**Background**

Crews who build masts, huts and lines in roadless country need to move heavy goods over short distances without a helicopter. They want an unmanned, electric, heavy-lift octocopter drone: a frame with eight lifting stations that carries its load on a sling.

**Goals**

- Lift a slung load of 400 kg and hover with it for nine minutes.
- In air of 50 °C, have a total lift of at least 1.25 times the take-off weight.
- No single electrical fault may bring the craft down. After one it should still set its load down, not drop it, over the whole temperature range.
- Release the load on command, even if the flight electronics are dead.
- Batteries are changed by hand between flights, without tools. None weighs over 12 kg.
- The craft comes apart for the road and fits a truck body 2.4 m wide. The crew must not be able to cross a connection when they rebuild it.

**Constraints**

- Mass ready to fly, without load: at most 520 kg.
- Everything, turning rotors included, stays within a circle of 7.2 m.
- Standing on the ground, it leaves at least 200 mm free under the load attachment.
- The load may swing 25 degrees at 2 g.
- It touches down without its load, straight down, at up to 0.6 m/s.
- Outdoor use, with rain and dust, in air of -20 to 50 °C.
- Twenty craft a year.
- Build cost at most €180,000 a craft. Tools and moulds for all pieces together at most €20,000.

# The design

**Lift and power**

1. **Take-off weight.** I plan 460 kg for the craft. With 400 kg of load that is 860 kg, or 8.4 kN. At 50 °C the brief then wants 10.5 kN.

2. **Two rotors at each station.** Rotors of 1.65 m on a 2.4 m radius clear their neighbours by 2 × 2,400 × sin 22.5° − 1,650 = 187 mm.
   - I estimate 960 N from an upper rotor at 2,700 rpm and 690 N from the lower one in its wash. Eight pairs give 13.2 kN.
   - One rotor per station is too weak at this size: eight give about 8 × 960 N = 7.7 kN, less than the weight and far under the 10.5 kN wanted.
   - Enlarged to the 7.2 m limit, single rotors reach 1.88 m with 156 mm between them and, at the same speed, about 12.9 kN in all. Each drive then needs about 112 N m instead of 58, the tips run at 266 m/s instead of 233, and a failed drive leaves its station without lift.

3. **Leaning rotors for yaw.** Drag alone gives 58 N m of yaw per rotor. I lean the upper rotors 2.5° and the lower ones 3.5° the other way about the arm. An upper rotor adds 960 × sin 2.5° × 2.4 = 100 N m in the same sense. The lower one lifts less, so it leans more, and each pair stays balanced.

4. **Direct drive.** Hover asks 38 N m at 2,150 rpm and full thrust 58 N m. The motor gives 43 N m lasting and 69 N m peak.
   - At 36 rpm per volt it makes 0.265 N m per ampere, so full thrust draws 219 A of its 260 A peak.
   - Two 6005 bearings, 37 mm apart, carry thrust both ways. Under 610 N of steady hover thrust alone they last over 10,000 h. Gusts and turns tilt the rotor and load them sideways too, which shortens that, so their life is to be tested.
   - No gearbox is needed.

5. **One pack per motor, with crossed feeds.** Sixteen packs of 10 kg respect the lifting limit and hold 16 × 89 V × 22 Ah = 31.3 kWh. Eight trays carry fuses and contactors. The two motors of a station are fed from different trays, so a dead tray stops two rotors on different arms and empties no station.

**Keeping the arms stiff**

6. **A ring with short arms.** Arms from a central hub would be about 2.2 m long. I carry the roots out to an octagonal ring, 1,760 mm between opposite beams, with eight spokes. Each arm then stands out 1,364 mm from its node and bends its root with 1,650 N × 1.364 m = 2.25 kN m.

7. **Carbon tube, 75 × 6 mm.** Twist decides it, because the pod must not resonate with the rotors at 45 Hz.
   - The tube gives 44 GPa × 1.56 × 10⁶ mm⁴ / 1,266 mm = 54 kN m/rad. I estimate the lowest twisting mode at 55 Hz.
   - Aluminium of the same size, at 26 GPa, would drop it to about 42 Hz. So would the 2.2 m arm.
   - Bending stress where the tube leaves its root sleeve is 98 MPa.

8. **An arm that plugs in.** Each arm has four power leads and two signal cables. Loose connectors would mean 48 chances to cross one at every rebuild.
   - A 7075 spigot enters the node on two lands, 64 and 62 mm. A key clocks it before the keyed coupling meets.
   - An M10 bolt in a side groove locks it, and a lever takes out the play.
   - At its shoulder the spigot sees 2.25 kN m / 16,000 mm³ = 140 MPa.

9. **The pod.** Two milled ribs on the tip sleeve have sloping edges that set both leans. Motor plates bridge them above and below. The controllers bridge them at the sides, with their fins in the downwash. A saddle gives a flat field for the arm's number.

**Load, legs and batteries**

10. **Hook on a post.** A bought 1,500 kg release hook hangs from the hub's core. At 2 g and 25° the side pull is 3.3 kN. The upper end of the post's waist (52 mm outside, 36 mm bore) sees about 130 MPa. A second release winding has its own capacitor and fires from the radio, which has a battery of its own.

11. **Braces that slide.** Lift dishes the frame and swings the legs outward, by an estimated 5 to 7 mm at the crossbars. A fixed brace would fight that. Each brace therefore props its leg on the floor of a greased seat and can draw out 10 mm.

12. **Soft feet.** Four pierced rubber pads of 1.8 kN/mm turn 0.6 m/s into 0.6 × √(7.2 × 10⁶ / 460) = 75 m/s², about 8.7 g with the craft's own weight.

13. **Battery racks.** Two cages flank the post. Two bars of 10 × 25 mm carry each shelf of four packs at 8.6 MPa per g, so 75 MPa at touchdown. A gate drops on four studs and locks with two plungers.

14. **Two flight lanes.** Two like boards have separate supplies, and only a link with a resistor in each line joins them. Either flies the craft. The contactors latch, so a board reset stops no rotor.

**Twenty craft a year without moulds**

The €20,000 tool limit rules out die castings and moulded covers, so shapes follow stock and programmed machines:

- Spokes, beams and braces: sawn 6061 section. Box ends are milled to 79.4 mm, the height of the nodes, so the bolts clamp both.
- Legs: 6061 box, bent at 150 mm radius.
- Nodes, ribs and clamps: milled from block. Hub, corner and motor plates: milled 7075.
- Motor bases, caps, bands, shafts and sleeves: turned, with their fits cut in shared chuckings where possible.
- Trays and racks: 2 mm 5052, laser-cut and bent.
- Covers and saddles: PA12, printed from powder.
- Bought: tubes, blades, motor kits, controllers, packs, hook, couplings and contactors.

**Where the leads run**

- Pack, fuse box, contactor, spoke window, node, arm, controller.
- Foam guides hold the leads off the carbon tube. Rubber lines the windows they pass.
- Controllers mate with their plugs as they are seated.

**Assembly and service**

1. Lay spokes, core, nodes and beams on the lower plates. Add crush sleeves and upper plates; bond and bolt.
2. Fit leg sockets, loaded trays and racks.
3. Fit post, legs, crossbars, braces and hook.
4. Build each pod whole, draw its leads through the tube, then bond and rivet the sleeves.
5. Plug in, bolt and clamp the arms.
6. Fit the avionics, then propellers by hand of rotation, then packs.

In service: grease the brace seats, and change skid and pad together.

**Check against the brief**

- 400 kg lifted: to be tested. Estimated lift is 13.2 kN against 8.4.
- Nine minutes: to be tested, and at risk. At 170 kW it uses 25.5 kWh, 81% of the charge. A coarser estimate of 230 kW gets under seven minutes from the same 25.5 kWh. Packs of 12 kg would still give under eight. Hovering at 230 kW would also ask about 38 × 230/170 = 51 N m of each motor, over its lasting 43, so the motors would have to grow or the load shrink. If the hover test confirms 230 kW, would the buyer take a shorter flight or a lighter load?
- 1.25 times weight at 50 °C: 13.2 × 288/323 = 11.8 kN, or 1.4 times; to be tested. Full thrust is for seconds only.
- Single fault: with a tray dead I estimate 9.9 kN against 8.4 in cool air. Holding the weight then takes about 58 × 8.4/9.9 = 49 N m, over the motors' lasting 43, so how long they bear it has to be worked out. The radio and each stop switch reach the run lines of both lanes, so their failures are to be tested. Setting the load down is missed at the hot end: with a tray out, at 50 °C and on low packs, I estimate 8.0 kN, and the load must be dropped. Larger rotors must cure this; their size has to be worked out, and they cost current and bring down the twisting mode.
- Release with dead electronics: laid out, but not shown. The second winding needs neither board's processor, but how long its capacitor keeps a firing charge with both supplies dead has to be worked out and tested. On the lanes' 24 V alone, the radio that fires it would die with both supplies, so it has a battery of 3 Wh. The craft arms only with this at least half full, which runs the radio for 1.5 Wh / 6 W = 15 minutes.
- Battery change: met, 10 kg each, no tools.
- Truck: met, about 2.1 m over the clamping levers with the arms off. Keyed couplings prevent crossing within an arm, and all eight arms are alike, so any arm fits any corner. Pack plugs can only be swapped among like packs.
- Mass: met on estimate as drawn, 460 kg of 520; to be weighed. The larger rotors, crossbars and leg tubes must fit in the other 60.
- Circle: met as drawn, 6.45 m of 7.2; the larger rotors must stay within it too.
- Room under the hook: met, 278 mm with the hook shut and 206 mm with it open, when its beam hangs lowest. The open beam sets the length of the legs: 30 mm less would leave only 176 mm.
- Swinging load: the post holds, at about 130 MPa where 7075-T6 yields above 400; its joints and the hub plates are to be tested.
- Touchdown: shelf bars hold, at 75 MPa against 240 for 6061-T6; legs to be tested. A drifting touchdown is a weak spot, since a crossbar yields at about 1.9 kN from its brace. If a leg folds, the craft can tip with its rotors turning, so crossbars and leg tubes both need larger sections, sized for such a landing: a brace props its leg only against a push inward.
- Weather: to be tested. Packs must be at 15 to 35 °C before take-off, so they are warmed in frost and cooled in their charger in heat.
- Cost: not costed, neither craft nor tools; both must be before release. Sawn, milled, laser-cut and printed pieces serve it.

Other trade-offs:

- Twice the rotor speed crosses the pods' mean twisting mode near 1,980 rpm, which needs a ground run. With about 270 kg of load the craft would hover right there, so the arms' stiffness or damping has to be worked out first.
- The slit nodes are 7075-T73, about 15% weaker than T6. But T6 is prone to stress corrosion, and a crack could cost an arm in flight. They still need inspection.
- The flight software is a separate job.

The model below doesn't have the larger rotors, crossbars and leg tubes yet. I won't release it until they are worked out and drawn.

design.py (build123d, millimetres) builds the pieces and their assembly, and ends with product, the parts list, where each made piece names the folder of its shop programs. Its other words: bodies: what moves as one, the first standing still; joins: how the copies of a body hold; joints: a tree, each at 0 in the pose drawn; holds_by: the pair that keeps a setting, or hand, or load; stops: copies that meet at the end of a range; cables: drawn only; order: each copy with the way it comes from, and how far; show: about six seconds of the product at work; carries: the load of its use; yearly: how many are made in a year; spec: the ratings, loads, sizes and flows of such a product; drives: what moves each axis; tools: tool points with their payload; balances: it walks, flies, swims or balances. Part 1 of 4:

FILE: design.py
"""Eight-arm coaxial cargo drone for a slung load of 400 kg: sixteen rotors on an open octagonal frame."""
import math

from build123d import *


# Layout
ARMS = 8
STEP = 360 / ARMS
HALF = STEP / 2
SIN, COS, TAN = (f(math.radians(HALF)) for f in (math.sin, math.cos, math.tan))
POD_R = 2400  # centre to rotor axis
ARM_Z = 810  # floor to arm axis
APOTHEM = 880  # centre to the middle of a ring beam
CORNER_R = APOTHEM / COS
# Each rotor leans about its arm, so that its thrust yaws the craft the same way as its drag. At equal torque the lower one lifts 0.72 of the upper,
# and leans further by as much, so that each pod balances in yaw.
UPPER_TILT, LOWER_TILT = 2.5, 3.5
LEANS = (UPPER_TILT, 180 - LOWER_TILT)

# Holes
CLEAR = {3: 3.4, 4: 4.5, 5: 5.5, 6: 6.6, 8: 8.4, 10: 10.2, 12: 13}
PITCH = {3: 0.5, 4: 0.7, 5: 0.8, 6: 1, 8: 1.25, 10: 1.5, 12: 1.75}  # ISO 261 coarse
CLINCH = {4: (5.4, 7.9, 2), 6: (8.7, 11, 4)}  # self-clinching nuts: hole, body and height
RIVET_HOLE = 4.9
FLAT_HEAD, SINK = 2.24, 0.2  # ISO 10642 heads, in diameters, and how far they lie under the face
LEAD_IN, EDGE = 1, 0.5  # large and small chamfers

# Ring, spokes and hub
BOX_W, BOX_H, BOX_WALL, BOX_R = 50, 80, 3, 4
LAND_H, LAND_OVER = 79.4, 4  # under the plates the boxes are milled to the height of nodes, core and sleeves
PLATE = 4
FRAME_TOP = LAND_H / 2 + PLATE
SLEEVE_D, SLEEVE_WALL, SLEEVE_HOLE = 14, 2.5, 14.2  # crush sleeves
WINDOW_PITCH, WINDOW_R = 68, 5.5
BEAM_WINDOW, BEAM_WINDOWS, BEAM_WINDOW_DROP = (32, 22), 9, 6
BEAM_HOLE_D, BEAM_HOLES = 24, [(140 * k, 0) for k in (-1, 0, 1)]
BEAM_BOLTS = (78, 112)  # from the corner; the heads stand proud of the plates
SPOKE_START = 70
SPOKE_WINDOW, SPOKE_WINDOWS, SPOKE_WINDOW_START = (36, 28), 6, 390
HUB_BOLTS, SPOKE_BOLTS = (100, 150, 260, 340), (806, 840, 874)
HUB_APOTHEM, FINGER_ROOT, FINGER_END = 200, 76, 358
HUB_PORT_R, HUB_PORT_D = 195, 25
HUB_STEP_X, HUB_STEP_Y = 237, (-18, 85)  # the upper plate steps out into each side bay
CORE_D, CORE_BORE, POST_SCREW_R = 84, 36, 30  # the core leads the hook's load into both hub plates
FEED_D, FEED_HOLES = 16, ((110, 0), (-110, 0), (0, -100))  # cable ways through the hub
STOP_R, STOP_EAR, STOP_HOLE, STOP_ANGLES = 225, 26, 22.5, (225, 315)

# Corner node and arm root
NODE_R, NODE_L, NODE_W, NODE_CORNER, NODE_PITCH = 944, 100, 92, 3, 76
NOSE_D, NOSE_END, NOSE_FLATS = 78, 92, 66
SOCKET_D, SOCKET_DEPTH, WAY_D = 64, 110, 50
STEP_D, STEP_DEPTH, SPIGOT_LAND = 62, 66, 40  # the arm runs in loosely until both of its lands enter together
LUG_START, LUG_OUT, LUG_W, LUG_R, LUG_ROOT, EAR_CORNER = 70, 63, 32, 8.5, 1.5, 3
LEVER_AT, LEVER_HOLE, LEVER_ANGLE = (81, -52), 9, 15  # the lever lies along the arm's lower flank
SLIT, SLIT_SAW, SLIT_AT = 2, 100, (108, -36)  # the slit lies underneath, where lift doesn't load the mouth
RELIEF_X, RELIEF_D = 58, 8  # the slit ends in this hole
PIN_AT, PIN_HOLE, COTTER_D, COTTER_PLAY = (76, 33.5), 10.2, 12, 0.1  # the arm's bolt lies in a groove in the spigot's side
ARM_KEY, SOCKET_KEY = (18, 12), (-30, 18)  # place and length of the dowels that clock the arm and the socket
KEYWAY_W, KEYWAY_MOUTH, KEYWAY_FLARE, NOTCH_L = 6.2, 13, 8, 9
CORNER_PLATE_R, CORNER_TAB = 68, 16
SPIGOT_L, SPIGOT_PLAY, SPIGOT_BLEND = 104, 0.08, 2.5  # the spigot is anodised and greased
ROOT_D, ROOT_L, ROOT_SEAT, ROOT_TAPER, ROOT_RING = 84, 124, 28, 14, 70
RING_W, RING_DEPTH = 3, 0.8  # the groove round each sleeve
ROOT_RIVETS = (50, 94)  # they back up the bond, on the arm's neutral axis
ROOT_CONE = 16  # leads the tube's bending into the spigot
ARM_DRAIN_D, ROOT_DRAIN = 4, 23  # an arm drains at both ends
COUPLING_L, COUPLING_FLANGE, COUPLING_NOSE, CONTACT_L = 28, 2.5, 45, 20
POWER_LANE, SIGNAL_LANE = (14, 7), (10.5, 15)  # where the leads lie in an arm
POWER_D, SIGNAL_D = 9, 4  # 25 mm2 leads and screened signal cables
GUIDES, GUIDE_T, GUIDE_W, GUIDE_R = (200, 500, 800, 1100), 8, 56, 17  # foam guides keep the leads off the tube
GUIDE_WINDOW, GUIDE_WINDOW_AT = (10, 28.5, 2), (13.5, 2.75)  # one for the leads of each motor
ARM_D, ARM_WALL, GLUE_GAP = 75, 6, 0.15
ROOT_R = NODE_R + NOSE_END

# Pod
RIB_X, RIB_T, RIB_W, RIB_H = 50, 16, 78, 43
RIB_HOLE_D, RIB_HOLE_AT = 16, (47, 22)
POD_END = RIB_X + RIB_T / 2
MOUNT_Y, MOUNT_DEPTH, DOWEL_D, DOWEL_HOLE = 64, 14, 6, 6.1
MOTOR_PLATE_R, MOTOR_PLATE_W, MOTOR_PLATE_T = 90, 146, 6
COVER_R, COVER_H, COVER_WALL, COVER_BEVEL, COVER_MOUTH = 95, 62, 2.5, 9, 81
COVER_SCREW_Y, COVER_SEAT, INTAKE_R = 52, 6, (9, 19)
TIP_D, TIP_L, TIP_TAPER, TIP_RING, TIP_RIVETS = 82, 136, 10, 100, (70, 112)  # from the inner rib toward the root
TIP_SEAT, TIP_WALL = 12, 3  # the sleeve runs on through both ribs
ARM_L = POD_R - POD_END - TIP_SEAT - ROOT_R - ROOT_SEAT
SADDLE_W, SADDLE_L, SADDLE_TOP, SADDLE_BEVEL = 44, 86, 45, 1.5  # the flat back over the sleeve, behind the tail cover
TIP_WINDOW, WINDOW_FLAT, FLAT_L = (56, 40, 6), 36.5, 70  # each is shut by a supply plug
ESC_L, ESC_T, ESC_H, ESC_SEAT, ESC_SLOT = 128, 40, 92, 13, (13, 50)
FINS, FIN_PITCH, FIN_GAP, FIN_H = 6, 12, 7, 12
# A controller mates with both of its plugs as it is seated. Each has a nose, a height in the pod, and contacts (place and diameter) that fit one way only
SUPPLY_PLUG = ((44, 24), 0, ((-13, 8), (3, 8), (16, 5)))
PHASE_PLUG = ((56, 14), 33, ((-20, 8), (-6, 8), (8, 8), (21, 5)))
PLUG_DEPTH, PLUG_PLAY, PLUG_EAR = 14, 0.3, 4
LEAD_Y, LEAD_SLOT, PHASE_SCREW = 61, (52, 16), 35  # the motor's leads pass its plate inside the phase plug

# Motor, measured from the face of its base
PILOT_D, PILOT_L, PILOT_PLAY = 54, 3, 0.05
BASE_D, DRUM_D, STACK_Z, STACK_H = 104, 98, 12, 42
BASE_H = STACK_Z + STACK_H
BASE_SCREW_R, AIR_R, AIR_D, AIR_HOLES = 42, 36.5, 18, 8
BEARING_BORE, BEARING_D, BEARING_W, BEARING_LAND = 25, 47, 12, 42  # ISO 15 bearing 6005
BEARING_Z = (5, BASE_H - BEARING_W)
LOCK_NUT_H = 10.5  # GUK M25 x 1.5; two full turns of the shaft stand through it
BEARING_SEAT, JOURNAL = BEARING_D - 0.02, BEARING_BORE + 0.01  # press fits, N7 and k5
BEARING_SPACER_D, BEARING_SPACER_WALL = 30, 2
STATOR_D, SLOTS, POLES, AIR_GAP, MAGNET_T = 138, 36, 42, 0.7, 3
BELL_D, BAND_Z = 152, (9, 64)
BAND_BORE = STATOR_D + 2 * (AIR_GAP + MAGNET_T)
BOND = 0.04  # play of bonded round seats
RIM_T, RIM_SHRINK, RIM_SCREWS = 5, 0.08, 4  # the band is shrunk and screwed on the cap's rim
RIM_RELIEF = (1.2, 2)  # the rim is stepped back from the stator's teeth, outward and upward
FLANGE_D, FLANGE_Z, SHAFT_PILOT_D, SHAFT_BORE, SHAFT_Z = 54, (56, 66), 20, 15, (-9.5, 82)
CAP_TOP, CAP_BOSS, CAP_BOSS_D = 72, 76, 64
VENT_R, VENTS, VENT_RIB, VENT_CORNER = (40, 67), 8, 9, 4.5

# Propeller
PROP_R = 825
UPPER_PITCH, LOWER_PITCH = 610, 660  # the lower one works in the wash of the upper, and takes the same torque
PROP_SCREW_R, BLADE_BOLT_R = 20, 48
PROP_HUB_D, PROP_FOOT_D, EAR_W, EAR_T, BLADE_ROOT_T, CLAMP_D, CLAMP_T = 54, 60, 40, 12, 18, 84, 8
# radius, chord, thickness, leading edge ahead of the blade's axis
BLADE = ((78, 34, 15, 14), (120, 56, 15, 23), (180, 84, 14, 34), (260, 98, 13, 39), (350, 98, 11, 39), (460, 82, 8.5, 33),
         (580, 64, 6.5, 25), (700, 46, 4.6, 17), (780, 31, 3.2, 9), (PROP_R, 14, 1.8, -1))

# Legs
LEG_W, LEG_D, LEG_WALL, LEG_CORNER = 40, 50, 2, 4
LEG_X, LEG_BEND = 360, 150
DOUBLER_W, DOUBLER_L, DOUBLER_RIVET = 20, 214, 184
SPACER_D, SPACER_WALL, FOOT_SPACER_L = 10, 1.5, LEG_W - LEG_WALL  # keep screws from crushing the tubes
ACCESS_D, DRAIN_D = 13, 5
FLANGE_T, LEG_SEAT, LEG_BOLT, LEG_SOCKET_WALL = 12, 38, 20, 5
LEG_PLAY, LEG_LEAD_IN, LEG_HOLE = 0.4, 1.5, 9  # room for the sections as extruded and bent, filled with epoxy
LEG_TOP = ARM_Z - FRAME_TOP - FLANGE_T
FOOT_L, FOOT_W, FOOT_T, FOOT_SCREW = 410, 30, 8, 185
SKID_T, PAD_T, PAD_HOLE, PAD_HOLES = 6, 12, 14, 17
ROD_D, ROD_WALL, BRACE_Z = 32, 2, 425  # leaves 206 under the open hook
PLUG_L, PLUG_HEAD = 30, 2
BACKING_L, BACKING_W, BACKING_T = 60, 40, 6  # a plate in each upright leads the crossbar's pull into the side walls
BACKING_PILOT_D, BACKING_PILOT_H = 9.8, 1.8
CROSSBAR_L = 2 * (LEG_X - LEG_W / 2 - PLUG_HEAD)
TEE_W, TEE_H, TEE_BACK, TEE_LUG, TEE_LUG_H, TEE_SCREW, TEE_BORE = 48, 44, 62, 38, 20, 30, 32.1
BRACE_START, BRACE_END, BRACE_HOLE, BRACE_PLATE_R = 22, 46, 20, 58
BRACE_SEAT, BRACE_DRAW = 32.3, 10  # the brace props its leg on the floor of a greased seat, and draws out as lift dishes the frame
BRACE_L = APOTHEM - BRACE_START - BRACE_END
POST_D, POST_END, POST_TAPER, POST_TAP, HOOK_TAP = 52, 24, 36, 26, 20  # its ends are as wide as the core
POST_L = ARM_Z - FRAME_TOP - BRACE_Z + ROD_D / 2
HOOK_LEAD_D, TIE_Z = 6, (640, 540)  # the hook's lead is tied to the post
TIE_REACH = (POST_D + HOOK_LEAD_D) / 2
HOOK_Z = BRACE_Z - ROD_D / 2 - PLATE
HOOK_FLANGE, HOOK_BOLT_AT, HOOK_T, SOLENOID_AT, SOLENOID_END = (56, 76, 10), (16, 27), 38, (46, -40), 50
HOOK_PIVOT, HOOK_SEAT, HOOK_STOP, HOOK_OPEN = (-48, -104), 6, 14, 80  # the ring's seat and the beam's stop lie above the pivot

# Battery racks and power trays
SHEET, BEND_R = 2, 2
BEND = SHEET + BEND_R
PACK_W, PACK_L, PACK_H, PACK_PLAY, PACKS = 88, 215, 222, 1.5, 4
PACK_PITCH = PACK_W + PACK_PLAY + SHEET
RACK_IN, RACK_HALF, SHELF_Z, SHELF_BACK = 128, 222, 500, 3
RACK_W, ROOF_Z = PACKS * PACK_PITCH - SHEET, SHELF_Z + PACK_H + PACK_PLAY
SHELF_LIP, SHELF_STOP, SHELF_RIVETS, RIVET_DROP = 22, 40, (24, 165), 14
BAR_W, BAR_H, BAR_TAP = 10, 25, 10
DIVIDER_L, DIVIDER_RIM, TAB_W, TAB_L, TAB_PITCH, TAB_PLAY = 200, 24, 24, 8, 130, 0.3
WALL_BOTTOM, WALL_EAR, WALL_EAR_Z = 473, 28, (482, 712)
HANGER_W, HANGER_T, HANGER_L, HANGER_DROP, HANGER_RIVET = 30, 5, 40, 15, 11
HANGER_PLATE = (25, 40, 12)  # goes into a spoke by its window, and can't turn between its walls
WALL_WINDOW, WALL_WINDOW_PITCH = (70, 160), 100
GATE_Z, GATE_H, GATE_LIP, GATE_STUD = 572, 170, 14, 17
GATE_SPAN = 100  # two studs a side make the gate a shear panel
STUD_D, STUD_HEAD, STUD_PLAY, GATE_LIFT, PLUNGER_PIN = 10, 16, 0.3, 14, 3
TRAY_INNER, TRAY_OUTER, TRAY_RAIL = (372, 402), (523, 645), (80, 110)
TRAY_LIPS = ((290, 20), (500, 30))  # length and depth; with the beam they keep the tray's first mode above the blades' 90 Hz
TRAY_BEAM, TRAY_BEAM_RIVET = 30, 540
TRAY_RIVETS, BEAM_RIVETS = ([(x, s * (x * TAN - 13 / COS)) for x in places for s in (1, -1)] for places in ((387, 630), (TRAY_BEAM_RIVET,)))
TRAY_STITCHES = [(TRAY_BEAM_RIVET, s * 70) for s in (1, -1)]
FUSE_X, FUSE_BOX, FUSE_SCREW, FUSE_INLET = 595, (90, 90, 80), 34, 24
GLAND_D, GLAND_OUT, GLAND_Z, PACK_LEAD_D = 28, 28, (18, 52), 16  # elbows on the outer face, clear of the packs' way out
CONTACTOR_AT, CONTACTOR, CONTACTOR_SCREW = (612, 100), (55, 50, 72), 18
CHARGER_X, CHARGER, CHARGER_SCREW = 445, (70, 100, 45), 38
RADAR_AT, RADAR_SCREW = (608, 180), 22
CONVERTER_Y, CONVERTER_SCREW = 160, 30

# Avionics
MOUNT_AT, MOUNT_H = 80, 15
CASE_W, CASE_Y, CASE_H, CASE_WALL, CASE_R, DECK_T = 190, (-160, 135), 34, 2.5, 10, 3
DECK_Z = ARM_Z + FRAME_TOP + MOUNT_H
CASE_Z = DECK_Z + DECK_T
CASE_SCREWS = [(x, y) for x in (-85, 85) for y in (CASE_Y[0] + 10, CASE_Y[1] - 10)]
BOARD_W, BOARD_L, BOARD_T, BOARD_CORNER, BOARD_LIFT, STANDOFF_HOLE = 130, 100, 1.6, 4, 7, 4.2
BOARD_Y = (-30, 74)  # two like flight boards, lanes A and B; the rear one is turned round
BOARD_HOLES = [(s * x, y) for s in (-1, 1) for x, y in ((60, -45), (46, 0), (60, 45))]
PEG_D, PEG_IN = 3, 4.6  # locating pegs of the Molex Micro-Fit sockets
TRUNK_Y, STOP_Y, INLET_Y = (-35, -21, 21, 35), -7, 7  # sockets on a board's two sides; that of the GNSS antenna lies opposite the inlet
COMPASS_PLUG, RADIO_PLUG, LINK_PLUG = (-20, -32), (20, -28), (26, 20)  # upright sockets
ANTENNA_AT, ANTENNA_D, ANTENNA_SCREW, TOP_T = (150, 22), 80, 24, 2
TOP_W, TOP_Y = 126, (-38, 135)
TOP_SCREWS = [(x, y) for x in (-50, 50) for y in (-24, 80)]
COMPASS_Y, RADIO_Y, LEAD_HOLE = -22, 112, 10
RADIO, RADIO_SEAM = (116, 38, 26), (13, 3, 1)  # height, width and depth of the seam round its case
COMPASS_HOLE, RADIO_HOLE, RADIO_LEAD_X, THIN_D = 8, 14, 22, 3  # the holes in the roof pass the plugs of the thin leads
GASKET_W, GASKET_T, RIM_GAP = 5, 1.5, 1  # the cover stands on four feet, and its rim squeezes the gasket by a third
NOTCH_W, NOTCH_H, LEAD_H = 9, 16, BOARD_LIFT + BOARD_T + 2.5
LED_Y, PIPE_D, PIPE_L, PIPE_COLLAR = 23, 3, 23, (7, 1)  # each board's status light shows in the roof

UP = (Align.CENTER, Align.CENTER, Align.MIN)
DOWN = (Align.CENTER, Align.CENTER, Align.MAX)
CUT = Mode.SUBTRACT


def polar(r, angle):
    return r * math.cos(math.radians(angle)), r * math.sin(math.radians(angle))


def square(r):
    """Four places on a circle, on the diagonals."""
    return [polar(r, 45 + 90 * k) for k in range(4)]


def half_section(points):
    """The half section (r, z) of a turned piece."""
    with BuildSketch(Plane.XZ) as section:
        Polygon(*points, align=None)
    return section.sketch


def box_section(w, h, wall, r):
    with BuildSketch() as section:
        RectangleRounded(w, h, r)
        RectangleRounded(w - 2 * wall, h - 2 * wall, r - wall, mode=CUT)
    return section.sketch_local


def tube(d, wall, length):
    with BuildPart() as part:
        with BuildSketch():
            Circle(d / 2)
            Circle(d / 2 - wall, mode=CUT)
        extrude(amount=length)
    return part.part


def flange(edge, out, side, length, height):
    """A square flange on the sheet z = 0..SHEET. It starts at the middle of an edge, bends toward side (1 up, -1 down) and is height high outside."""
    plane = Plane((*edge, 0 if side > 0 else SHEET), x_dir=(*out, 0), z_dir=Vector(*out, 0).cross(Vector(0, 0, side)))
    with BuildPart() as part:
        with BuildSketch(plane):
            with BuildLine():
                RadiusArc((0, 0), (BEND, BEND), -BEND)
                Polyline((BEND, BEND), (BEND, height), (BEND_R, height), (BEND_R, BEND))
                RadiusArc((BEND_R, BEND), (0, SHEET), BEND_R)
                Line((0, SHEET), (0, 0))
            make_face()
        extrude(amount=length / 2, both=True)
    return part.part


def drilled(at, along, d, depth):
    """The room of a blind drilled hole with its point."""
    with BuildPart() as room:
        with Locations(Plane(at, z_dir=along)):
            Cylinder(d / 2, depth, align=UP)
            with Locations((0, 0, depth)):
                Cone(d / 2, 0, d / 2 * math.tan(math.radians(20)), align=UP)
    return room.part


def tapped(at, along, d, depth):
    """The room of a blind tapped hole; the core hole runs three pitches further."""
    return drilled(at, along, d - PITCH[d], depth + 3 * PITCH[d]) + Solid.make_cylinder(d / 2, depth, Plane(at, z_dir=along))


def countersink(d):
    """Diameter of the seat of a countersunk screw."""
    return FLAT_HEAD * d + 2 * SINK


def ring_groove(d, z):
    """The room of the groove round a sleeve."""
    with BuildPart() as room, Locations((0, 0, z)):
        Cylinder(d / 2 + 1, RING_W, align=UP)
        Cylinder(d / 2 - RING_DEPTH, RING_W, align=UP, mode=CUT)
    return room.part


# ---------------------------------------------------------------- frame

SPOKE_END = NODE_R - NODE_L / 2
SPOKE_WINDOW_X = [SPOKE_WINDOW_START + WINDOW_PITCH * k for k in range(SPOKE_WINDOWS)]
SPOKE_RIVETS = [(x * COS + abs(y) * SIN, math.copysign(x * SIN - abs(y) * COS, y)) for x, y in TRAY_RIVETS + BEAM_RIVETS]
SPOKE_LANDS = [(SPOKE_START, FINGER_END + LAND_OVER), (SPOKE_BOLTS[0] - CORNER_TAB - LAND_OVER, SPOKE_END)]
HANGER_REACH = HUB_BOLTS[1] * COS - RACK_IN + SHEET  # from the outside of a rack's wall to the bolt that it hangs on
HANGER_R = (RACK_IN + RACK_W + SHEET - HANGER_REACH) / COS
BEAM_WINDOW_AT = [(WINDOW_PITCH * (k - (BEAM_WINDOWS - 1) / 2), -BEAM_WINDOW_DROP) for k in range(BEAM_WINDOWS)]
BEAM_HALF = APOTHEM * TAN - NODE_W / 2 / COS
BEAM_BOLT_X = [s * (APOTHEM * TAN - d) for s in (1, -1) for d in BEAM_BOLTS]
BEAM_LAND = BEAM_BOLT_X[1] - CORNER_TAB - LAND_OVER
BEAM_LANDS = [(-BEAM_HALF - BOX_W / 4, -BEAM_LAND), (BEAM_LAND, BEAM_HALF + BOX_W / 4)]
NODE_BOLTS = [(x * NODE_PITCH / 2, y * NODE_PITCH / 2) for x in (1, -1) for y in (1, -1)]
CORNER_BOLTS = [(r - NODE_R, 0) for r in SPOKE_BOLTS] + [(CORNER_R - NODE_R - d * SIN, s * d * COS) for s in (1, -1) for d in BEAM_BOLTS]


def lands(spans):
    """What is milled off the top and the bottom of a box section, from one place along it to another."""
    with BuildPart() as room:
        for start, end in spans:
            with Locations(((start + end) / 2, 0)):
                Box(end - start, BOX_W, BOX_H + 2)
                Box(end - start, BOX_W, LAND_H, mode=CUT)
    return room.part


def make_spoke():
    """Along x, from the centre of the hub."""
    with BuildPart() as spoke:
        with BuildSketch(Plane.YZ.offset(SPOKE_START)):
            add(box_section(BOX_W, BOX_H, BOX_WALL, BOX_R))
        extrude(amount=SPOKE_END - SPOKE_START)
        with BuildSketch(Plane.XZ):
            with Locations(*[(x, 0) for x in SPOKE_WINDOW_X]):
                RectangleRounded(*SPOKE_WINDOW, WINDOW_R)
        extrude(amount=BOX_W, both=True, mode=CUT)
        add(lands(SPOKE_LANDS), mode=CUT)
        with Locations(*[(r, 0) for r in HUB_BOLTS + SPOKE_BOLTS]):
            Hole(SLEEVE_HOLE / 2)
        with Locations((HANGER_R, 0)):
            Cylinder(CLEAR[8] / 2, BOX_H, align=DOWN, mode=CUT)  # a drain, where no rack hangs
        with Locations((HUB_PORT_R, 0)):
            Cylinder(HUB_PORT_D / 2, BOX_H, align=UP, mode=CUT)
        with Locations(*SPOKE_RIVETS):
            Cylinder(RIVET_HOLE / 2, BOX_H, align=DOWN, mode=CUT)
    return spoke.part


def make_ring_beam():
    """Along x; -y is the outside of the ring."""
    with BuildPart() as beam:
        with BuildSketch(Plane.YZ):
            add(box_section(BOX_W, BOX_H, BOX_WALL, BOX_R))
        extrude(amount=BEAM_HALF + BOX_W, both=True)
        for s in (1, -1):
            split(bisect_by=Plane((s * BEAM_HALF, 0, 0), z_dir=(-s * COS, -SIN, 0)))
        with BuildSketch(Plane.XZ):
            with Locations(*BEAM_WINDOW_AT):
                RectangleRounded(*BEAM_WINDOW, WINDOW_R)
        extrude(amount=BOX_W, both=True, mode=CUT)
        add(lands(BEAM_LANDS), mode=CUT)
        with Locations(*[(x, 0) for x in BEAM_BOLT_X]):
            Hole(SLEEVE_HOLE / 2)
    return beam.part


def make_side_beam():
    plain = make_ring_beam()
    with BuildPart() as beam:
        add(plain)
        with Locations(*BEAM_HOLES):
            Hole(BEAM_HOLE_D / 2)
    return beam.part


def make_crush_sleeve():
    """Passes both walls, and bears on both plates."""
    return tube(SLEEVE_D, SLEEVE_WALL, LAND_H)


def hub_outline(upper):
    with BuildSketch() as star:
        RegularPolygon(HUB_APOTHEM, ARMS, major_radius=False, rotation=HALF)
        with PolarLocations(0, ARMS, start_angle=HALF):
            Polygon((HUB_PORT_R, -FINGER_ROOT / 2), (FINGER_END, -BOX_W / 2), (FINGER_END, BOX_W / 2), (HUB_PORT_R, FINGER_ROOT / 2), align=None)
        if upper:
            for angle in STOP_ANGLES:
                with Locations(polar(STOP_R - STOP_EAR, angle)):
                    SlotCenterToCenter(2 * STOP_EAR, 2 * STOP_EAR, rotation=angle)
            with Locations((0, sum(HUB_STEP_Y) / 2)):
                Rectangle(2 * HUB_STEP_X, HUB_STEP_Y[1] - HUB_STEP_Y[0])
        fillet(star.vertices().filter_by(lambda v: not STOP_R - 10 < math.hypot(v.X, v.Y) < HUB_STEP_X), 6)
        with Locations(*[polar(r, HALF + STEP * k) for k in range(ARMS) for r in HUB_BOLTS]):
            Circle(CLEAR[8] / 2, mode=CUT)
        with Locations(*square(POST_SCREW_R)):
            Circle(CLEAR[12] / 2, mode=CUT)
        with Locations(*FEED_HOLES):
            Circle(FEED_D / 2, mode=CUT)
    return star.sketch_local


MOUNTS = [(x * MOUNT_AT, y * MOUNT_AT) for x in (1, -1) for y in (1, -1)]
CONVERTER_SCREWS = [(0, s * (CONVERTER_Y + d)) for s in (-1, 1) for d in (CONVERTER_SCREW, -CONVERTER_SCREW)]


def make_upper_hub_plate():
    with BuildPart() as plate:
        with BuildSketch():
            add(hub_outline(upper=True))
            with PolarLocations(HUB_PORT_R, ARMS, start_angle=HALF):
                Circle(HUB_PORT_D / 2, mode=CUT)
            with Locations(*[polar(STOP_R, angle) for angle in STOP_ANGLES]):
                Circle(STOP_HOLE / 2, mode=CUT)
            with Locations(*MOUNTS):
                Circle(4 / 2, mode=CUT)  # M4
        extrude(amount=PLATE)
    return plate.part


def make_lower_hub_plate():
    with BuildPart() as plate:
        with BuildSketch():
            add(hub_outline(upper=False))
            with Locations(*CONVERTER_SCREWS):
                Circle(4 / 2, mode=CUT)  # M4
        extrude(amount=PLATE)
    return plate.part


def make_hub_core():
    with BuildPart() as core:
        Cylinder(CORE_D / 2, LAND_H, align=UP)
        chamfer(core.edges().filter_by(GeomType.CIRCLE), LEAD_IN)
        Hole(CORE_BORE / 2)
        with Locations(*square(POST_SCREW_R)):
            Hole(CLEAR[12] / 2)
    return core.part


def make_corner_plate():
    with BuildPart() as plate:
        with BuildSketch() as outline:
            Circle(CORNER_PLATE_R)
            Rectangle(NODE_R - SPOKE_BOLTS[0] + CORNER_TAB, BOX_W, align=(Align.MAX, Align.CENTER))
            with Locations((CORNER_R - NODE_R, 0)):
                for s in (1, -1):
                    Rectangle(BEAM_BOLTS[-1] + CORNER_TAB, BOX_W, rotation=s * (90 + HALF), align=(Align.MIN, Align.CENTER))
            fillet(outline.vertices().filter_by(lambda v: abs(v.Y) > 1), 12)
            with Locations(*CORNER_BOLTS, *NODE_BOLTS):
                Circle(CLEAR[8] / 2, mode=CUT)
        extrude(amount=PLATE)
    return plate.part


def nose_section():
    """Across the arm: a ring with an ear on each side, one of which seats the arm's bolt, and the lug of the clamp underneath."""
    with BuildSketch() as section:
        Circle(NOSE_D / 2)
        Rectangle(NOSE_D, NOSE_D, align=(Align.CENTER, Align.MAX), mode=CUT)
        Rectangle(NODE_W, NOSE_FLATS)
        Rectangle(LUG_W, LUG_OUT, align=(Align.CENTER, Align.MAX))
        fillet(section.vertices().filter_by(lambda v: 1 < abs(v.X) < PIN_AT[1] and v.Y > 1 - LUG_OUT), LUG_R)
        fillet(section.vertices().filter_by(lambda v: abs(v.X) > PIN_AT[1] or v.Y < 1 - LUG_OUT), EAR_CORNER)
    return section.sketch_local


def make_corner_node():
    """x runs out along the arm."""
    with BuildPart() as node:
        with BuildSketch():
            Rectangle(NODE_L, NODE_W)
        extrude(amount=LAND_H / 2, both=True)
        fillet(node.edges().filter_by(Axis.Z).group_by(Axis.X)[0], NODE_CORNER)
        with BuildSketch(Plane.YZ.offset(NODE_L / 2)):
            add(nose_section())
        extrude(amount=NOSE_END - NODE_L / 2)
        with BuildSketch(Plane.XZ), Locations((0, -LAND_H / 2)):  # room for the lower corner plate
            RectangleRounded(2 * LUG_START, LUG_OUT, LUG_ROOT, align=(Align.CENTER, Align.MAX))
        extrude(amount=NODE_W, both=True, mode=CUT)
        with Locations(Plane.YZ.offset(NOSE_END)):
            CounterBoreHole(WAY_D / 2, STEP_D / 2, SOCKET_DEPTH)
            CounterBoreHole(WAY_D / 2, SOCKET_D / 2, STEP_DEPTH)
            CounterSinkHole(WAY_D / 2, SOCKET_D / 2 + SPIGOT_BLEND, counter_sink_angle=90)
        with Locations(*NODE_BOLTS):
            Hole(CLEAR[8] / 2)
        with Locations(PIN_AT):
            Hole(PIN_HOLE / 2)
        with Locations((ARM_KEY[0], 0), (SOCKET_KEY[0], 0)):
            Cylinder(DOWEL_D / 2, LAND_H, align=UP, mode=CUT)
        with Locations((RELIEF_X, 0)):
            Cylinder(RELIEF_D / 2, LAND_H, align=DOWN, mode=CUT)
        with Locations(Plane.XZ):
            with Locations(LEVER_AT):
                Hole(8 / 2)  # M8 beyond the slit
                Cylinder(LEVER_HOLE / 2, LUG_W, align=UP, mode=CUT)
            with Locations(SLIT_AT):
                Cylinder(SLIT_SAW / 2, SLIT, mode=CUT)
    return node.part


# ---------------------------------------------------------------- arm and pod

SPIGOT_D, SPIGOT_END_D, BONDED_D = SOCKET_D - SPIGOT_PLAY, STEP_D - SPIGOT_PLAY, ARM_D + 2 * GLUE_GAP
ROOT_OUTSIDE = [(SPIGOT_END_D / 2 - 2, -SPIGOT_L), (SPIGOT_END_D / 2, 4 - SPIGOT_L), (SPIGOT_END_D / 2, -SPIGOT_LAND - 4), (SPIGOT_D / 2, -SPIGOT_LAND),
                (SPIGOT_D / 2, -SPIGOT_BLEND), (SPIGOT_D / 2 + 1.5, 0),
                (ROOT_D / 2 - 2, 0), (ROOT_D / 2, 2), (ROOT_D / 2, ROOT_L - ROOT_TAPER), (ROOT_D / 2 - 2, ROOT_L)]
ROOT_INSIDE = [(BONDED_D / 2 + 1, ROOT_L), (BONDED_D / 2, ROOT_L - 1), (BONDED_D / 2, ROOT_SEAT), (ARM_D / 2 - ARM_WALL, ROOT_SEAT),
               (WAY_D / 2, ROOT_SEAT - ROOT_CONE), (WAY_D / 2, -SPIGOT_L)]
COTTER_AT = (PIN_AT[1] + (COTTER_D - 10) / 2 - COTTER_PLAY, PIN_AT[0] - NOSE_END)  # beside the M10 bolt
KEYWAY_FLOOR = LAND_H / 2 - ARM_KEY[1] - 0.3
ROOT_GRIP, TIP_GRIP = ((d - ARM_D) / 2 + ARM_WALL + 0.1 for d in (ROOT_D, TIP_D))


def keyway():
    """On top of the spigot. Its flared mouth takes the key 14 before the contacts meet, and an arm that is rolled too far stops on the key."""
    end, flare = ARM_KEY[0] - NOSE_END + 1, KEYWAY_FLARE - SPIGOT_L
    side = [(KEYWAY_W / 2, end), (KEYWAY_W / 2, flare), (KEYWAY_MOUTH - KEYWAY_W / 2, flare - 2 * KEYWAY_FLARE)]
    with BuildSketch(Plane.XZ.offset(-KEYWAY_FLOOR)) as way:
        Polygon(*side[::-1], *[(-x, z) for x, z in side], align=None)
        with Locations((0, end)):
            Circle(KEYWAY_W / 2)
    return way.sketch


def plug_notch():
    """Under the spigot's end; it clocks the plug."""
    with BuildSketch(Plane.XZ) as notch, Locations((0, -SPIGOT_L)):
        SlotOverall(2 * NOTCH_L, KEYWAY_W, rotation=90)
    return notch.sketch


def make_root_sleeve():
    """Along z; its shoulder lies on the nose of the node, and y is up. It drains through the cone in its bore."""
    with BuildPart() as sleeve:
        revolve(half_section(ROOT_OUTSIDE + ROOT_INSIDE), Axis.Z)
        add(ring_groove(ROOT_D, ROOT_RING), mode=CUT)
        extrude(keyway(), amount=ROOT_D, dir=(0, 1, 0), mode=CUT)
        extrude(plug_notch(), amount=ROOT_D, dir=(0, -1, 0), mode=CUT)
        with Locations(Plane.XZ), Locations(COTTER_AT):
            Hole(COTTER_D / 2)
        with Locations(Plane.YZ), Locations(*[(0, z) for z in ROOT_RIVETS]):
            Hole(RIVET_HOLE / 2)
        with Locations(Plane.XZ), Locations((0, ROOT_DRAIN)):
            Cylinder(ARM_DRAIN_D / 2, ROOT_D, align=UP, mode=CUT)
    return sleeve.part


# place and diameter; the signal contacts lie on top only, which keys the pair
CONTACTS = [((x * POWER_LANE[0], y * POWER_LANE[1]), 8) for x in (1, -1) for y in (1, -1)] + [((x * SIGNAL_LANE[0], SIGNAL_LANE[1]), 5) for x in (1, -1)]


def coupling_insert(length):
    """Bonded in a cable way, with its flange on z = 0."""
    with BuildPart() as insert:
        Cylinder(WAY_D / 2 - 0.05, length, align=DOWN)
        Cylinder(WAY_D / 2 + 2, COUPLING_FLANGE, align=UP)
    return insert.part


def make_arm_socket():
    """The live half of the coupling that mates as an arm is pushed home. A dowel in the node clocks it by its groove."""
    body = coupling_insert(COUPLING_L)
    with BuildPart() as socket:
        add(body)
        Cylinder(COUPLING_NOSE / 2, COUPLING_FLANGE + CONTACT_L, align=UP)
        chamfer(socket.edges().group_by(Axis.Z)[-1], LEAD_IN)
        for at, d in CONTACTS:
            with Locations((*at, COUPLING_FLANGE)):
                Cylinder(d / 2 + 0.05, CONTACT_L, align=UP, mode=CUT)
        with Locations((0, LAND_H / 2 - SOCKET_KEY[1] - 0.3, SOCKET_KEY[0] - NOSE_END + SOCKET_DEPTH + DOWEL_D)):
            Box(DOWEL_HOLE, WAY_D, COUPLING_L, align=(Align.CENTER, Align.MIN, Align.MAX), mode=CUT)
    return socket.part


ARM_PLUG_L = COUPLING_L + CONTACT_L - COUPLING_FLANGE


def make_arm_plug():
    """A cup round its pins, which ends with the spigot; its rib lies in the spigot's notch."""
    body = coupling_insert(ARM_PLUG_L)
    with BuildPart() as plug:
        add(body)
        with Locations((0, -WAY_D / 2)):
            Box(KEYWAY_W - 0.1, 4, NOTCH_L - KEYWAY_W / 2, align=DOWN)
        with Locations((0, 0, COUPLING_FLANGE - CONTACT_L)):
            Cylinder(COUPLING_NOSE / 2 + 0.2, CONTACT_L, align=UP, mode=CUT)
            for at, d in CONTACTS:
                with Locations(at):
                    Cylinder(d / 2, CONTACT_L - 1, align=UP)
        chamfer(plug.edges().group_by(Axis.Z)[-2], LEAD_IN)
    return plug.part


def make_arm_tube():
    """Along z from its root; y is up. Seven tenths of its plies lie at 45 degrees, and a glass scrim keeps the carbon off the sleeves.
    It gives 50 kN m/rad, which puts the pod's torsion mode at 55 to 85 Hz, by the blades' place, above the rotors' 45 Hz at full speed."""
    plain = tube(ARM_D, ARM_WALL, ARM_L)
    with BuildPart() as arm:
        add(plain)
        with Locations(Plane.YZ), Locations(*[(0, z - ROOT_SEAT) for z in ROOT_RIVETS], *[(0, ARM_L + TIP_SEAT - z) for z in TIP_RIVETS]):
            Hole(RIVET_HOLE / 2)  # drilled through the sleeves, on the jig that clocks the pod
    return arm.part


def make_lead_guide():
    """Drawn into the arm on the leads. The bore squeezes its four lobes by 1, and water passes its flats."""
    with BuildPart() as guide:
        with BuildSketch():
            RectangleRounded(GUIDE_W, GUIDE_W, GUIDE_R)
            with Locations(*[(s * GUIDE_WINDOW_AT[0], GUIDE_WINDOW_AT[1]) for s in (1, -1)]):
                RectangleRounded(*GUIDE_WINDOW, mode=CUT)
        extrude(amount=GUIDE_T)
    return guide.part


TIP_END, TIP_BORE, TIP_DRAIN = -POD_END - TIP_L, ARM_D - 2 * TIP_WALL, -POD_END - TIP_SEAT / 2
TIP_OUTSIDE = [(ARM_D / 2 - EDGE, POD_END), (ARM_D / 2, POD_END - EDGE), (ARM_D / 2, -POD_END), (TIP_D / 2, -POD_END), (TIP_D / 2, TIP_END + TIP_TAPER), (TIP_D / 2 - 2, TIP_END)]
TIP_INSIDE = [(BONDED_D / 2 + EDGE, TIP_END), (BONDED_D / 2, TIP_END + EDGE), (BONDED_D / 2, -POD_END - TIP_SEAT), (TIP_BORE / 2, -POD_END - TIP_SEAT), (TIP_BORE / 2, POD_END)]
POD_UP = [Vector(*polar(1, 90 + lean)) for lean in LEANS]  # across the arm: toward each motor, and toward its controller
POD_OUT = [Vector(*polar(1, lean)) for lean in LEANS]


def make_tip_sleeve():
    """Takes the end of the tube and carries both ribs; z runs out along the arm from the rotors' axis, and y is up."""
    with BuildPart() as sleeve:
        revolve(half_section(TIP_OUTSIDE + TIP_INSIDE), Axis.Z)
        add(ring_groove(TIP_D, -POD_END - TIP_RING), mode=CUT)
        for out in POD_OUT:
            side = Plane(out * WINDOW_FLAT, x_dir=(0, 0, 1), z_dir=out)
            with Locations(side):
                Box(FLAT_L, ARM_D, TIP_WALL, align=UP, mode=CUT)
            with BuildSketch(side):
                RectangleRounded(*TIP_WINDOW)
            extrude(amount=-ARM_D / 4, mode=CUT)
        with Locations(*[Plane((0, 0, z), z_dir=POD_UP[0]) for z in (RIB_X, -RIB_X)]):
            Cylinder(DOWEL_HOLE / 2, ARM_D, align=UP, mode=CUT)
        with Locations(Plane.YZ), Locations(*[(0, -POD_END - z) for z in TIP_RIVETS]):
            Hole(RIVET_HOLE / 2)
        with Locations(Plane.XZ), Locations((0, TIP_DRAIN)):
            Cylinder(ARM_DRAIN_D / 2, TIP_D, align=UP, mode=CUT)
    return sleeve.part


def rib_corner(up, out):
    """Where the seat of a motor plate meets that of a controller."""
    skew = up.dot(out)
    return tuple((up * (RIB_H - skew * RIB_W) + out * (RIB_W - skew * RIB_H)) / (1 - skew ** 2))[:2]


RIB_OUTLINE = [rib_corner(POD_UP[motor], POD_OUT[side]) for motor, side in ((0, 0), (0, 1), (1, 1), (1, 0))]
RIB_HOLES = [(x * RIB_HOLE_AT[0], y * RIB_HOLE_AT[1]) for x in (1, -1) for y in (1, -1)]
RIB_TAPS = [(up * RIB_H + out * (s * MOUNT_Y), -up) for up, out in zip(POD_UP, POD_OUT) for s in (1, -1)] + [(out * RIB_W, -out) for out in POD_OUT]


def make_pod_rib():
    """z runs along the arm and y is up. Each controller's seat is square to that of its motor."""
    with BuildPart() as rib:
        with BuildSketch():
            Polygon(*RIB_OUTLINE, align=None)
            with Locations(*RIB_HOLES):
                Circle(RIB_HOLE_D / 2, mode=CUT)
            with Locations((COVER_SCREW_Y, 0), (-COVER_SCREW_Y, 0)):
                Circle(4 / 2, mode=CUT)  # M4
        extrude(amount=RIB_T / 2, both=True)
        for s in (1, -1):
            with Locations(Plane((0, 0, s * RIB_T / 2), z_dir=(0, 0, s))):
                CounterSinkHole(BONDED_D / 2, BONDED_D / 2 + EDGE, counter_sink_angle=90)
        for at, along in RIB_TAPS:
            add(tapped(at, along, 6, MOUNT_DEPTH), mode=CUT)
        with Locations(Plane((0, 0, 0), z_dir=POD_UP[0])):
            Cylinder(DOWEL_D / 2, 2 * RIB_H, align=UP, mode=CUT)
    return rib.part


PLATE_SCREWS = [(x * RIB_X, y * MOUNT_Y) for x in (1, -1) for y in (1, -1)]
PHASE_SCREWS = [(s * PHASE_SCREW, LEAD_Y) for s in (1, -1)]


def make_motor_plate():
    with BuildPart() as plate:
        with BuildSketch() as outline:
            Circle(MOTOR_PLATE_R)
            Rectangle(2 * MOTOR_PLATE_R + 2, MOTOR_PLATE_W, mode=Mode.INTERSECT)
            Circle(PILOT_D / 2, mode=CUT)
            with PolarLocations(AIR_R + 1.5, AIR_HOLES, start_angle=HALF):
                Circle(6, mode=CUT)
            with Locations(*square(BASE_SCREW_R), *PLATE_SCREWS):
                Circle(CLEAR[6] / 2, mode=CUT)
            with Locations((0, LEAD_Y), (0, -LEAD_Y)):
                SlotOverall(*LEAD_SLOT, mode=CUT)
            with Locations(*PHASE_SCREWS):
                Circle(4 / 2, mode=CUT)  # M4
            with Locations((72, 0), (-72, 0)):
                SlotOverall(60, 18, rotation=90, mode=CUT)
        extrude(amount=MOTOR_PLATE_T)
    return plate.part


def cover_body(inset):
    """The round housing between the motors, or the room inside it."""
    r, h, b = COVER_R - inset, COVER_H - inset, COVER_BEVEL - 0.6 * inset
    with BuildPart() as body:
        revolve(half_section([(0, -h), (r - b, -h), (r, b - h), (r, h - b), (r - b, h), (0, h)]), Axis.Z)
    return body.part


def cover_shell():
    """The part of the housing that lies beyond a rib, toward +x."""
    outside, inside = cover_body(0), cover_body(COVER_WALL)
    with BuildPart() as shell:
        Cylinder(COVER_R - 1, 2 * 7)
        with BuildSketch(Plane.YZ):
            with Locations((COVER_SCREW_Y, 0), (-COVER_SCREW_Y, 0)):
                Circle(6.9)
        extrude(amount=COVER_R, mode=Mode.INTERSECT)  # screw bosses
        add(outside - inside)
        with Locations((0, 0, COVER_H), (0, 0, -COVER_H)):
            Cylinder(COVER_MOUTH, 4 * COVER_WALL, mode=CUT)
        split(bisect_by=Plane.YZ.offset(POD_END))
        with Locations(Plane.YZ.offset(COVER_R)), Locations((COVER_SCREW_Y, 0), (-COVER_SCREW_Y, 0)):
            CounterBoreHole(CLEAR[4] / 2, 4.25, COVER_R - POD_END - COVER_SEAT)
    return shell.part


def make_nose_cover():
    shell = cover_shell()
    with BuildPart() as cover:
        add(shell)
        with BuildSketch(Plane.YZ.offset(POD_END)):
            with Locations((COVER_SCREW_Y, 0), (-COVER_SCREW_Y, 0)):  # a fan-shaped air intake over each screw
                Circle(INTAKE_R[1])
                Circle(INTAKE_R[0], mode=CUT)
                Rectangle(3 * INTAKE_R[1], INTAKE_R[1], align=(Align.CENTER, Align.MAX), mode=CUT)
                for angle in (60, 120):
                    Rectangle(3 * INTAKE_R[1], 3, rotation=angle, mode=CUT)
            with Locations((0, -37)), GridLocations(22, 0, 4, 1):  # lower vents
                RectangleRounded(17, 16, 3)
        extrude(amount=COVER_R, mode=CUT)
    return cover.part


def make_tail_cover():
    shell = cover_shell()
    with BuildPart() as cover:
        add(shell)
        with Locations(Plane.YZ):
            Hole(TIP_D / 2 + 0.4)
    return cover.part

def make_sleeve_saddle():
    """x along the arm. It is bonded on the tip sleeve."""
    with BuildPart() as saddle:
        Box(SADDLE_L, SADDLE_W, SADDLE_TOP, align=(Align.MIN, Align.CENTER, Align.MIN))
        chamfer(saddle.edges().group_by(Axis.Z)[-1], SADDLE_BEVEL)
        with Locations(Plane.YZ):
            Hole(TIP_D / 2 + GLUE_GAP)
    return saddle.part


def outward(y, z=0):
    """A face that looks away from the pod, toward a controller's side."""
    return Plane((0, y, z), x_dir=(1, 0, 0), z_dir=(0, 1, 0))


def make_speed_controller():
    """x along the arm; it seats on the ribs at y = 0."""
    with BuildPart() as case:
        with BuildSketch() as plan:
            Rectangle(ESC_L, ESC_T, align=(Align.CENTER, Align.MIN))
            fillet(plan.vertices().group_by(Axis.Y)[-1], 24)
        extrude(amount=ESC_H / 2, both=True)
        chamfer(case.edges().group_by(Axis.Z)[0] + case.edges().group_by(Axis.Z)[-1], 3)
        with Locations((0, ESC_T)), GridLocations(FIN_PITCH, 0, FINS, 1):  # cooling fins, along the downwash
            Box(FIN_GAP, 2 * FIN_H, ESC_H, mode=CUT)
        with BuildSketch(outward(ESC_SEAT)), Locations((RIB_X, 0), (-RIB_X, 0)):  # an upright slot in each corner, for its screw
            SlotOverall(*ESC_SLOT[::-1], rotation=90)
        extrude(amount=ESC_T, mode=CUT)
        with Locations(outward(ESC_T)), Locations((RIB_X, 0), (-RIB_X, 0)):
            Hole(CLEAR[6] / 2)
        for nose, z, contacts in (SUPPLY_PLUG, PHASE_PLUG):
            with BuildSketch(outward(0, z)):
                RectangleRounded(*[side + 2 * PLUG_PLAY for side in nose], 4 + PLUG_PLAY)
            extrude(amount=PLUG_DEPTH + 1, mode=CUT)
            for x, d in contacts:
                with Locations(outward(2, z)), Locations((x, 0)):
                    Cylinder(d / 2, PLUG_DEPTH, align=UP)
    return case.part


def plug_nose(nose, z, contacts, start):
    """The part of a plug that enters the controller, about the arm's axis."""
    with BuildPart() as part:
        with BuildSketch(outward(start, z)):
            RectangleRounded(*nose, 4)
        extrude(amount=RIB_W + PLUG_DEPTH - start)
        chamfer(part.edges().group_by(Axis.Y)[-1], LEAD_IN)
        for x, d in contacts:
            with Locations(outward(RIB_W + PLUG_DEPTH, z)), Locations((x, 0)):
                Hole(d / 2 + 0.05, PLUG_DEPTH)
    return part.part


def make_supply_plug():
    """Moulded on its leads, which enter from -x inside the arm. It is bonded in its window, and seals it."""
    nose = plug_nose(*SUPPLY_PLUG, WINDOW_FLAT + PLUG_EAR)
    length, height, corner = TIP_WINDOW
    with BuildPart() as plug:
        with BuildSketch(outward(WINDOW_FLAT)):
            RectangleRounded(length - 2 * GLUE_GAP, height - 2 * GLUE_GAP, corner - GLUE_GAP)
        extrude(amount=4 - WINDOW_FLAT)
        chamfer(plug.edges().group_by(Axis.Y)[0], LEAD_IN)
        with BuildSketch(outward(WINDOW_FLAT)):
            RectangleRounded(FLAT_L - 2, height, corner)
        extrude(amount=PLUG_EAR)
        add(nose)
    return plug.part


def make_phase_plug():
    """Screwed under a motor plate. Its collar lines the plate's slot, and takes the motor's leads straight from the windings."""
    (width, height), z, _ = PHASE_PLUG
    nose = plug_nose(*PHASE_PLUG, LEAD_Y)
    with BuildPart() as plug:
        with Locations((0, LEAD_Y, RIB_H)):
            Box(width + 2, LEAD_SLOT[1] + 6, RIB_H - z + height / 2 + 1, align=DOWN)
        with BuildSketch(Plane.XY.offset(RIB_H)), Locations((0, LEAD_Y)):
            SlotCenterToCenter(2 * PHASE_SCREW, 11)
        extrude(amount=-PLUG_EAR)
        with BuildSketch(Plane.XY.offset(RIB_H)), Locations((0, LEAD_Y)):
            SlotOverall(*[side - 2 * GLUE_GAP for side in LEAD_SLOT])
        extrude(amount=MOTOR_PLATE_T + 1)
        chamfer(plug.edges().group_by(Axis.Z)[-1], EDGE)
        add(nose)
        with Locations(*[(*at, RIB_H) for at in PHASE_SCREWS]):
            Hole(CLEAR[4] / 2)
    return plug.part


# ---------------------------------------------------------------- motor

LOWER_SEAT, UPPER_SEAT = BEARING_Z[0] + BEARING_W, BEARING_Z[1]
PILOT_R = (PILOT_D - PILOT_PLAY) / 2
BASE_OUTSIDE = [(PILOT_R - 0.5, -PILOT_L), (PILOT_R, 0.5 - PILOT_L), (PILOT_R, 0), (BASE_D / 2, 0), (BASE_D / 2, STACK_Z),
                ((DRUM_D - BOND) / 2, STACK_Z), ((DRUM_D - BOND) / 2, BASE_H - 1), (DRUM_D / 2 - 1, BASE_H)]
BASE_INSIDE = [(BEARING_SEAT / 2 + EDGE, BASE_H), (BEARING_SEAT / 2, BASE_H - EDGE), (BEARING_SEAT / 2, UPPER_SEAT), (BEARING_LAND / 2, UPPER_SEAT),
               (BEARING_LAND / 2, LOWER_SEAT), (BEARING_SEAT / 2, LOWER_SEAT), (BEARING_SEAT / 2, EDGE - PILOT_L), (BEARING_SEAT / 2 + EDGE, -PILOT_L)]


def make_motor_base():
    with BuildPart() as base:
        revolve(half_section(BASE_OUTSIDE + BASE_INSIDE), Axis.Z)
        with PolarLocations(AIR_R, AIR_HOLES, start_angle=HALF):
            Hole(AIR_D / 2)
        for at in square(BASE_SCREW_R):
            add(tapped((*at, 0), (0, 0, 1), 6, MOUNT_DEPTH), mode=CUT)
    return base.part


def make_motor_stator():
    with BuildPart() as stator:
        with BuildSketch(Plane.XY.offset(STACK_Z)):
            Circle(STATOR_D / 2)
            Circle(DRUM_D / 2, mode=CUT)
            with PolarLocations(STATOR_D / 2, SLOTS, start_angle=180 / SLOTS):
                Rectangle(4, 2.5, mode=CUT)
        extrude(amount=STACK_H)
        with PolarLocations(60, SLOTS):  # one coil on each tooth
            with Locations((0, 0, STACK_Z + STACK_H / 2)):
                Box(12, 8.6, STACK_H + 11)
    return stator.part


def make_motor_magnets():
    with BuildPart() as ring:
        with BuildSketch(Plane.XY.offset(STACK_Z)):
            Circle((BAND_BORE - BOND) / 2)
            Circle(STATOR_D / 2 + AIR_GAP, mode=CUT)
            with PolarLocations(STATOR_D / 2 + AIR_GAP, POLES):
                Rectangle(4, 1.2, mode=CUT)
        extrude(amount=STACK_H)
    return ring.part


BAND_INSIDE = [(BAND_BORE / 2 + 0.5, BAND_Z[1]), (BAND_BORE / 2, BAND_Z[1] - 0.5), (BAND_BORE / 2, BAND_Z[0] + 0.5), (BAND_BORE / 2 + 0.5, BAND_Z[0])]
RIM_R, RIM_Z = (BAND_BORE + RIM_SHRINK) / 2, BASE_H + 0.5
CAP_SCREWS = [(PROP_SCREW_R, 0), (-PROP_SCREW_R, 0)]  # they keep the bell on its shaft without a propeller


def round_the_bell(r):
    """The planes of the band's screws at radius r, each under a rib of the cap."""
    return [Plane((*polar(r, angle), (RIM_Z + BAND_Z[1]) / 2), z_dir=(*polar(1, angle), 0)) for angle in (180 / VENTS + 360 * k / RIM_SCREWS for k in range(RIM_SCREWS))]


def make_rotor_band():
    with BuildPart() as band:
        revolve(half_section([(BELL_D / 2, BAND_Z[0]), (BELL_D / 2, BAND_Z[1]), *BAND_INSIDE]), Axis.Z)
        with Locations(*round_the_bell(BELL_D / 2)):
            CounterSinkHole(CLEAR[3] / 2, countersink(3) / 2, RIM_T, counter_sink_angle=90)
    return band.part


CAP_OUTSIDE = [(RIM_R - 0.5, RIM_Z), (RIM_R, RIM_Z + 0.5), (RIM_R, BAND_Z[1]), (BELL_D / 2, BAND_Z[1]), (BELL_D / 2, BAND_Z[1] + 2),
               (62, CAP_TOP), (CAP_BOSS_D / 2, CAP_TOP), (CAP_BOSS_D / 2, CAP_BOSS)]
RIM_STEP = (STATOR_D / 2 + RIM_RELIEF[0], RIM_Z + RIM_RELIEF[1])
CAP_INSIDE = [(SHAFT_PILOT_D / 2, CAP_BOSS), (SHAFT_PILOT_D / 2, FLANGE_Z[1] + 1), (SHAFT_PILOT_D / 2 + 1, FLANGE_Z[1]), (64, FLANGE_Z[1]),
              (RIM_R - RIM_T, BAND_Z[1]), (RIM_R - RIM_T, RIM_STEP[1]), RIM_STEP, (RIM_STEP[0], RIM_Z)]


def cap_vents():
    with BuildSketch() as vents:
        Circle(VENT_R[1])
        Circle(VENT_R[0], mode=CUT)
        with PolarLocations(0, VENTS // 2, start_angle=180 / VENTS, angular_range=180):
            Rectangle(BELL_D, VENT_RIB, mode=CUT)
        fillet(vents.vertices().filter_by(lambda v: min(abs(v.X), abs(v.Y)) > 1), VENT_CORNER)
    return vents.sketch_local


def make_bell_cap():
    with BuildPart() as cap:
        revolve(half_section(CAP_OUTSIDE + CAP_INSIDE), Axis.Z)
        extrude(cap_vents(), amount=CAP_BOSS, mode=CUT)
        with Locations(*square(PROP_SCREW_R)):
            Hole(CLEAR[6] / 2, CAP_BOSS)
        with Locations((0, 0, CAP_BOSS)), Locations(*CAP_SCREWS):
            CounterSinkHole(CLEAR[4] / 2, countersink(4) / 2, counter_sink_angle=90)
        with Locations(*round_the_bell(RIM_R)):
            Hole(3 / 2, RIM_T + 1)  # M3
    return cap.part


SHAFT_THREAD, SHAFT_RELIEF, SHAFT_RELIEF_D = 1.5, (BEARING_Z[0] - 1, BEARING_Z[0] + 2), 22.6
SHAFT_PILOT = (SHAFT_PILOT_D - 0.03) / 2
SHAFT_OUTSIDE = [(BEARING_BORE / 2 - 1, SHAFT_Z[0]), (BEARING_BORE / 2, SHAFT_Z[0] + 1), (BEARING_BORE / 2, SHAFT_RELIEF[0]), (SHAFT_RELIEF_D / 2, SHAFT_RELIEF[0]),
                 (SHAFT_RELIEF_D / 2, SHAFT_RELIEF[1]), (JOURNAL / 2, SHAFT_RELIEF[1]), (JOURNAL / 2, BASE_H), (15, BASE_H), (15, FLANGE_Z[0]),
                 (FLANGE_D / 2, FLANGE_Z[0]), (FLANGE_D / 2, FLANGE_Z[1]), (SHAFT_PILOT, FLANGE_Z[1]), (SHAFT_PILOT, SHAFT_Z[1] - 1), (SHAFT_PILOT - 1, SHAFT_Z[1])]


def make_motor_shaft():
    with BuildPart() as shaft:
        revolve(half_section([*SHAFT_OUTSIDE, (SHAFT_BORE / 2, SHAFT_Z[1]), (SHAFT_BORE / 2, SHAFT_Z[0])]), Axis.Z)
        with Locations(*square(PROP_SCREW_R)):
            Hole(6 / 2, SHAFT_Z[1])  # M6
        with Locations(*CAP_SCREWS):
            Hole(4 / 2, SHAFT_Z[1])  # M4
    return shaft.part


def make_bearing_spacer():
    """The nut clamps both inner rings through it, and not through the balls; the outer rings are then caught on the base's shoulder."""
    return tube(BEARING_SPACER_D, BEARING_SPACER_WALL, UPPER_SEAT - LOWER_SEAT)


def make_bearing_inner_ring():
    return tube(32, (32 - BEARING_BORE) / 2, BEARING_W)


def make_bearing_outer_ring():
    with BuildPart() as ring:
        revolve(half_section([(16.1, 0.3), (20, 0.3), (20, 0), (BEARING_D / 2, 0), (BEARING_D / 2, BEARING_W), (20, BEARING_W),
                              (20, BEARING_W - 0.3), (16.1, BEARING_W - 0.3)]), Axis.Z)
    return ring.part


def make_shaft_nut():
    with BuildPart() as nut:
        revolve(half_section([(BEARING_BORE / 2, 0), (16, 0), (19, -2), (19, 3 - LOCK_NUT_H), (16, -LOCK_NUT_H), (BEARING_BORE / 2, -LOCK_NUT_H)]), Axis.Z)
        with PolarLocations(19, 4):
            Box(4, 5, 2 * LOCK_NUT_H, mode=CUT)
    return nut.part


# ---------------------------------------------------------------- propeller

BLADE_Z = CAP_BOSS + EAR_T + BLADE_ROOT_T / 2
CLAMP_Z = CAP_BOSS + EAR_T + BLADE_ROOT_T
BLADE_BOLTS = [(BLADE_BOLT_R, 0), (-BLADE_BOLT_R, 0)]


def yoke(d):
    """A disc with an ear for each blade."""
    with BuildSketch() as outline:
        Circle(d / 2)
        SlotCenterToCenter(2 * BLADE_BOLT_R, EAR_W)
        fillet(outline.vertices().filter_by(lambda v: 1 < abs(v.Y) and abs(v.X) < BLADE_BOLT_R - 1), 9)
    return outline.sketch_local


def make_propeller_hub():
    with BuildPart() as hub:
        extrude(yoke(PROP_FOOT_D), amount=EAR_T)
        Cylinder(PROP_HUB_D / 2, EAR_T + BLADE_ROOT_T, align=UP)
        with Locations(Plane.YX):
            CounterSinkHole(SHAFT_PILOT_D / 2, SHAFT_PILOT_D / 2 + EDGE, counter_sink_angle=90)
        with Locations(*square(PROP_SCREW_R)):
            Hole(CLEAR[6] / 2)
        with Locations(*BLADE_BOLTS):
            Hole(10 / 2)  # M10
    return hub.part


def make_clamp_plate():
    with BuildPart() as plate:
        with BuildSketch():
            add(yoke(CLAMP_D))
            Circle(8, mode=CUT)
            with Locations(*square(PROP_SCREW_R)):
                Circle(CLEAR[6] / 2, mode=CUT)
            with Locations(*BLADE_BOLTS):
                Circle(CLEAR[10] / 2, mode=CUT)
        extrude(amount=CLAMP_T)
    return plate.part
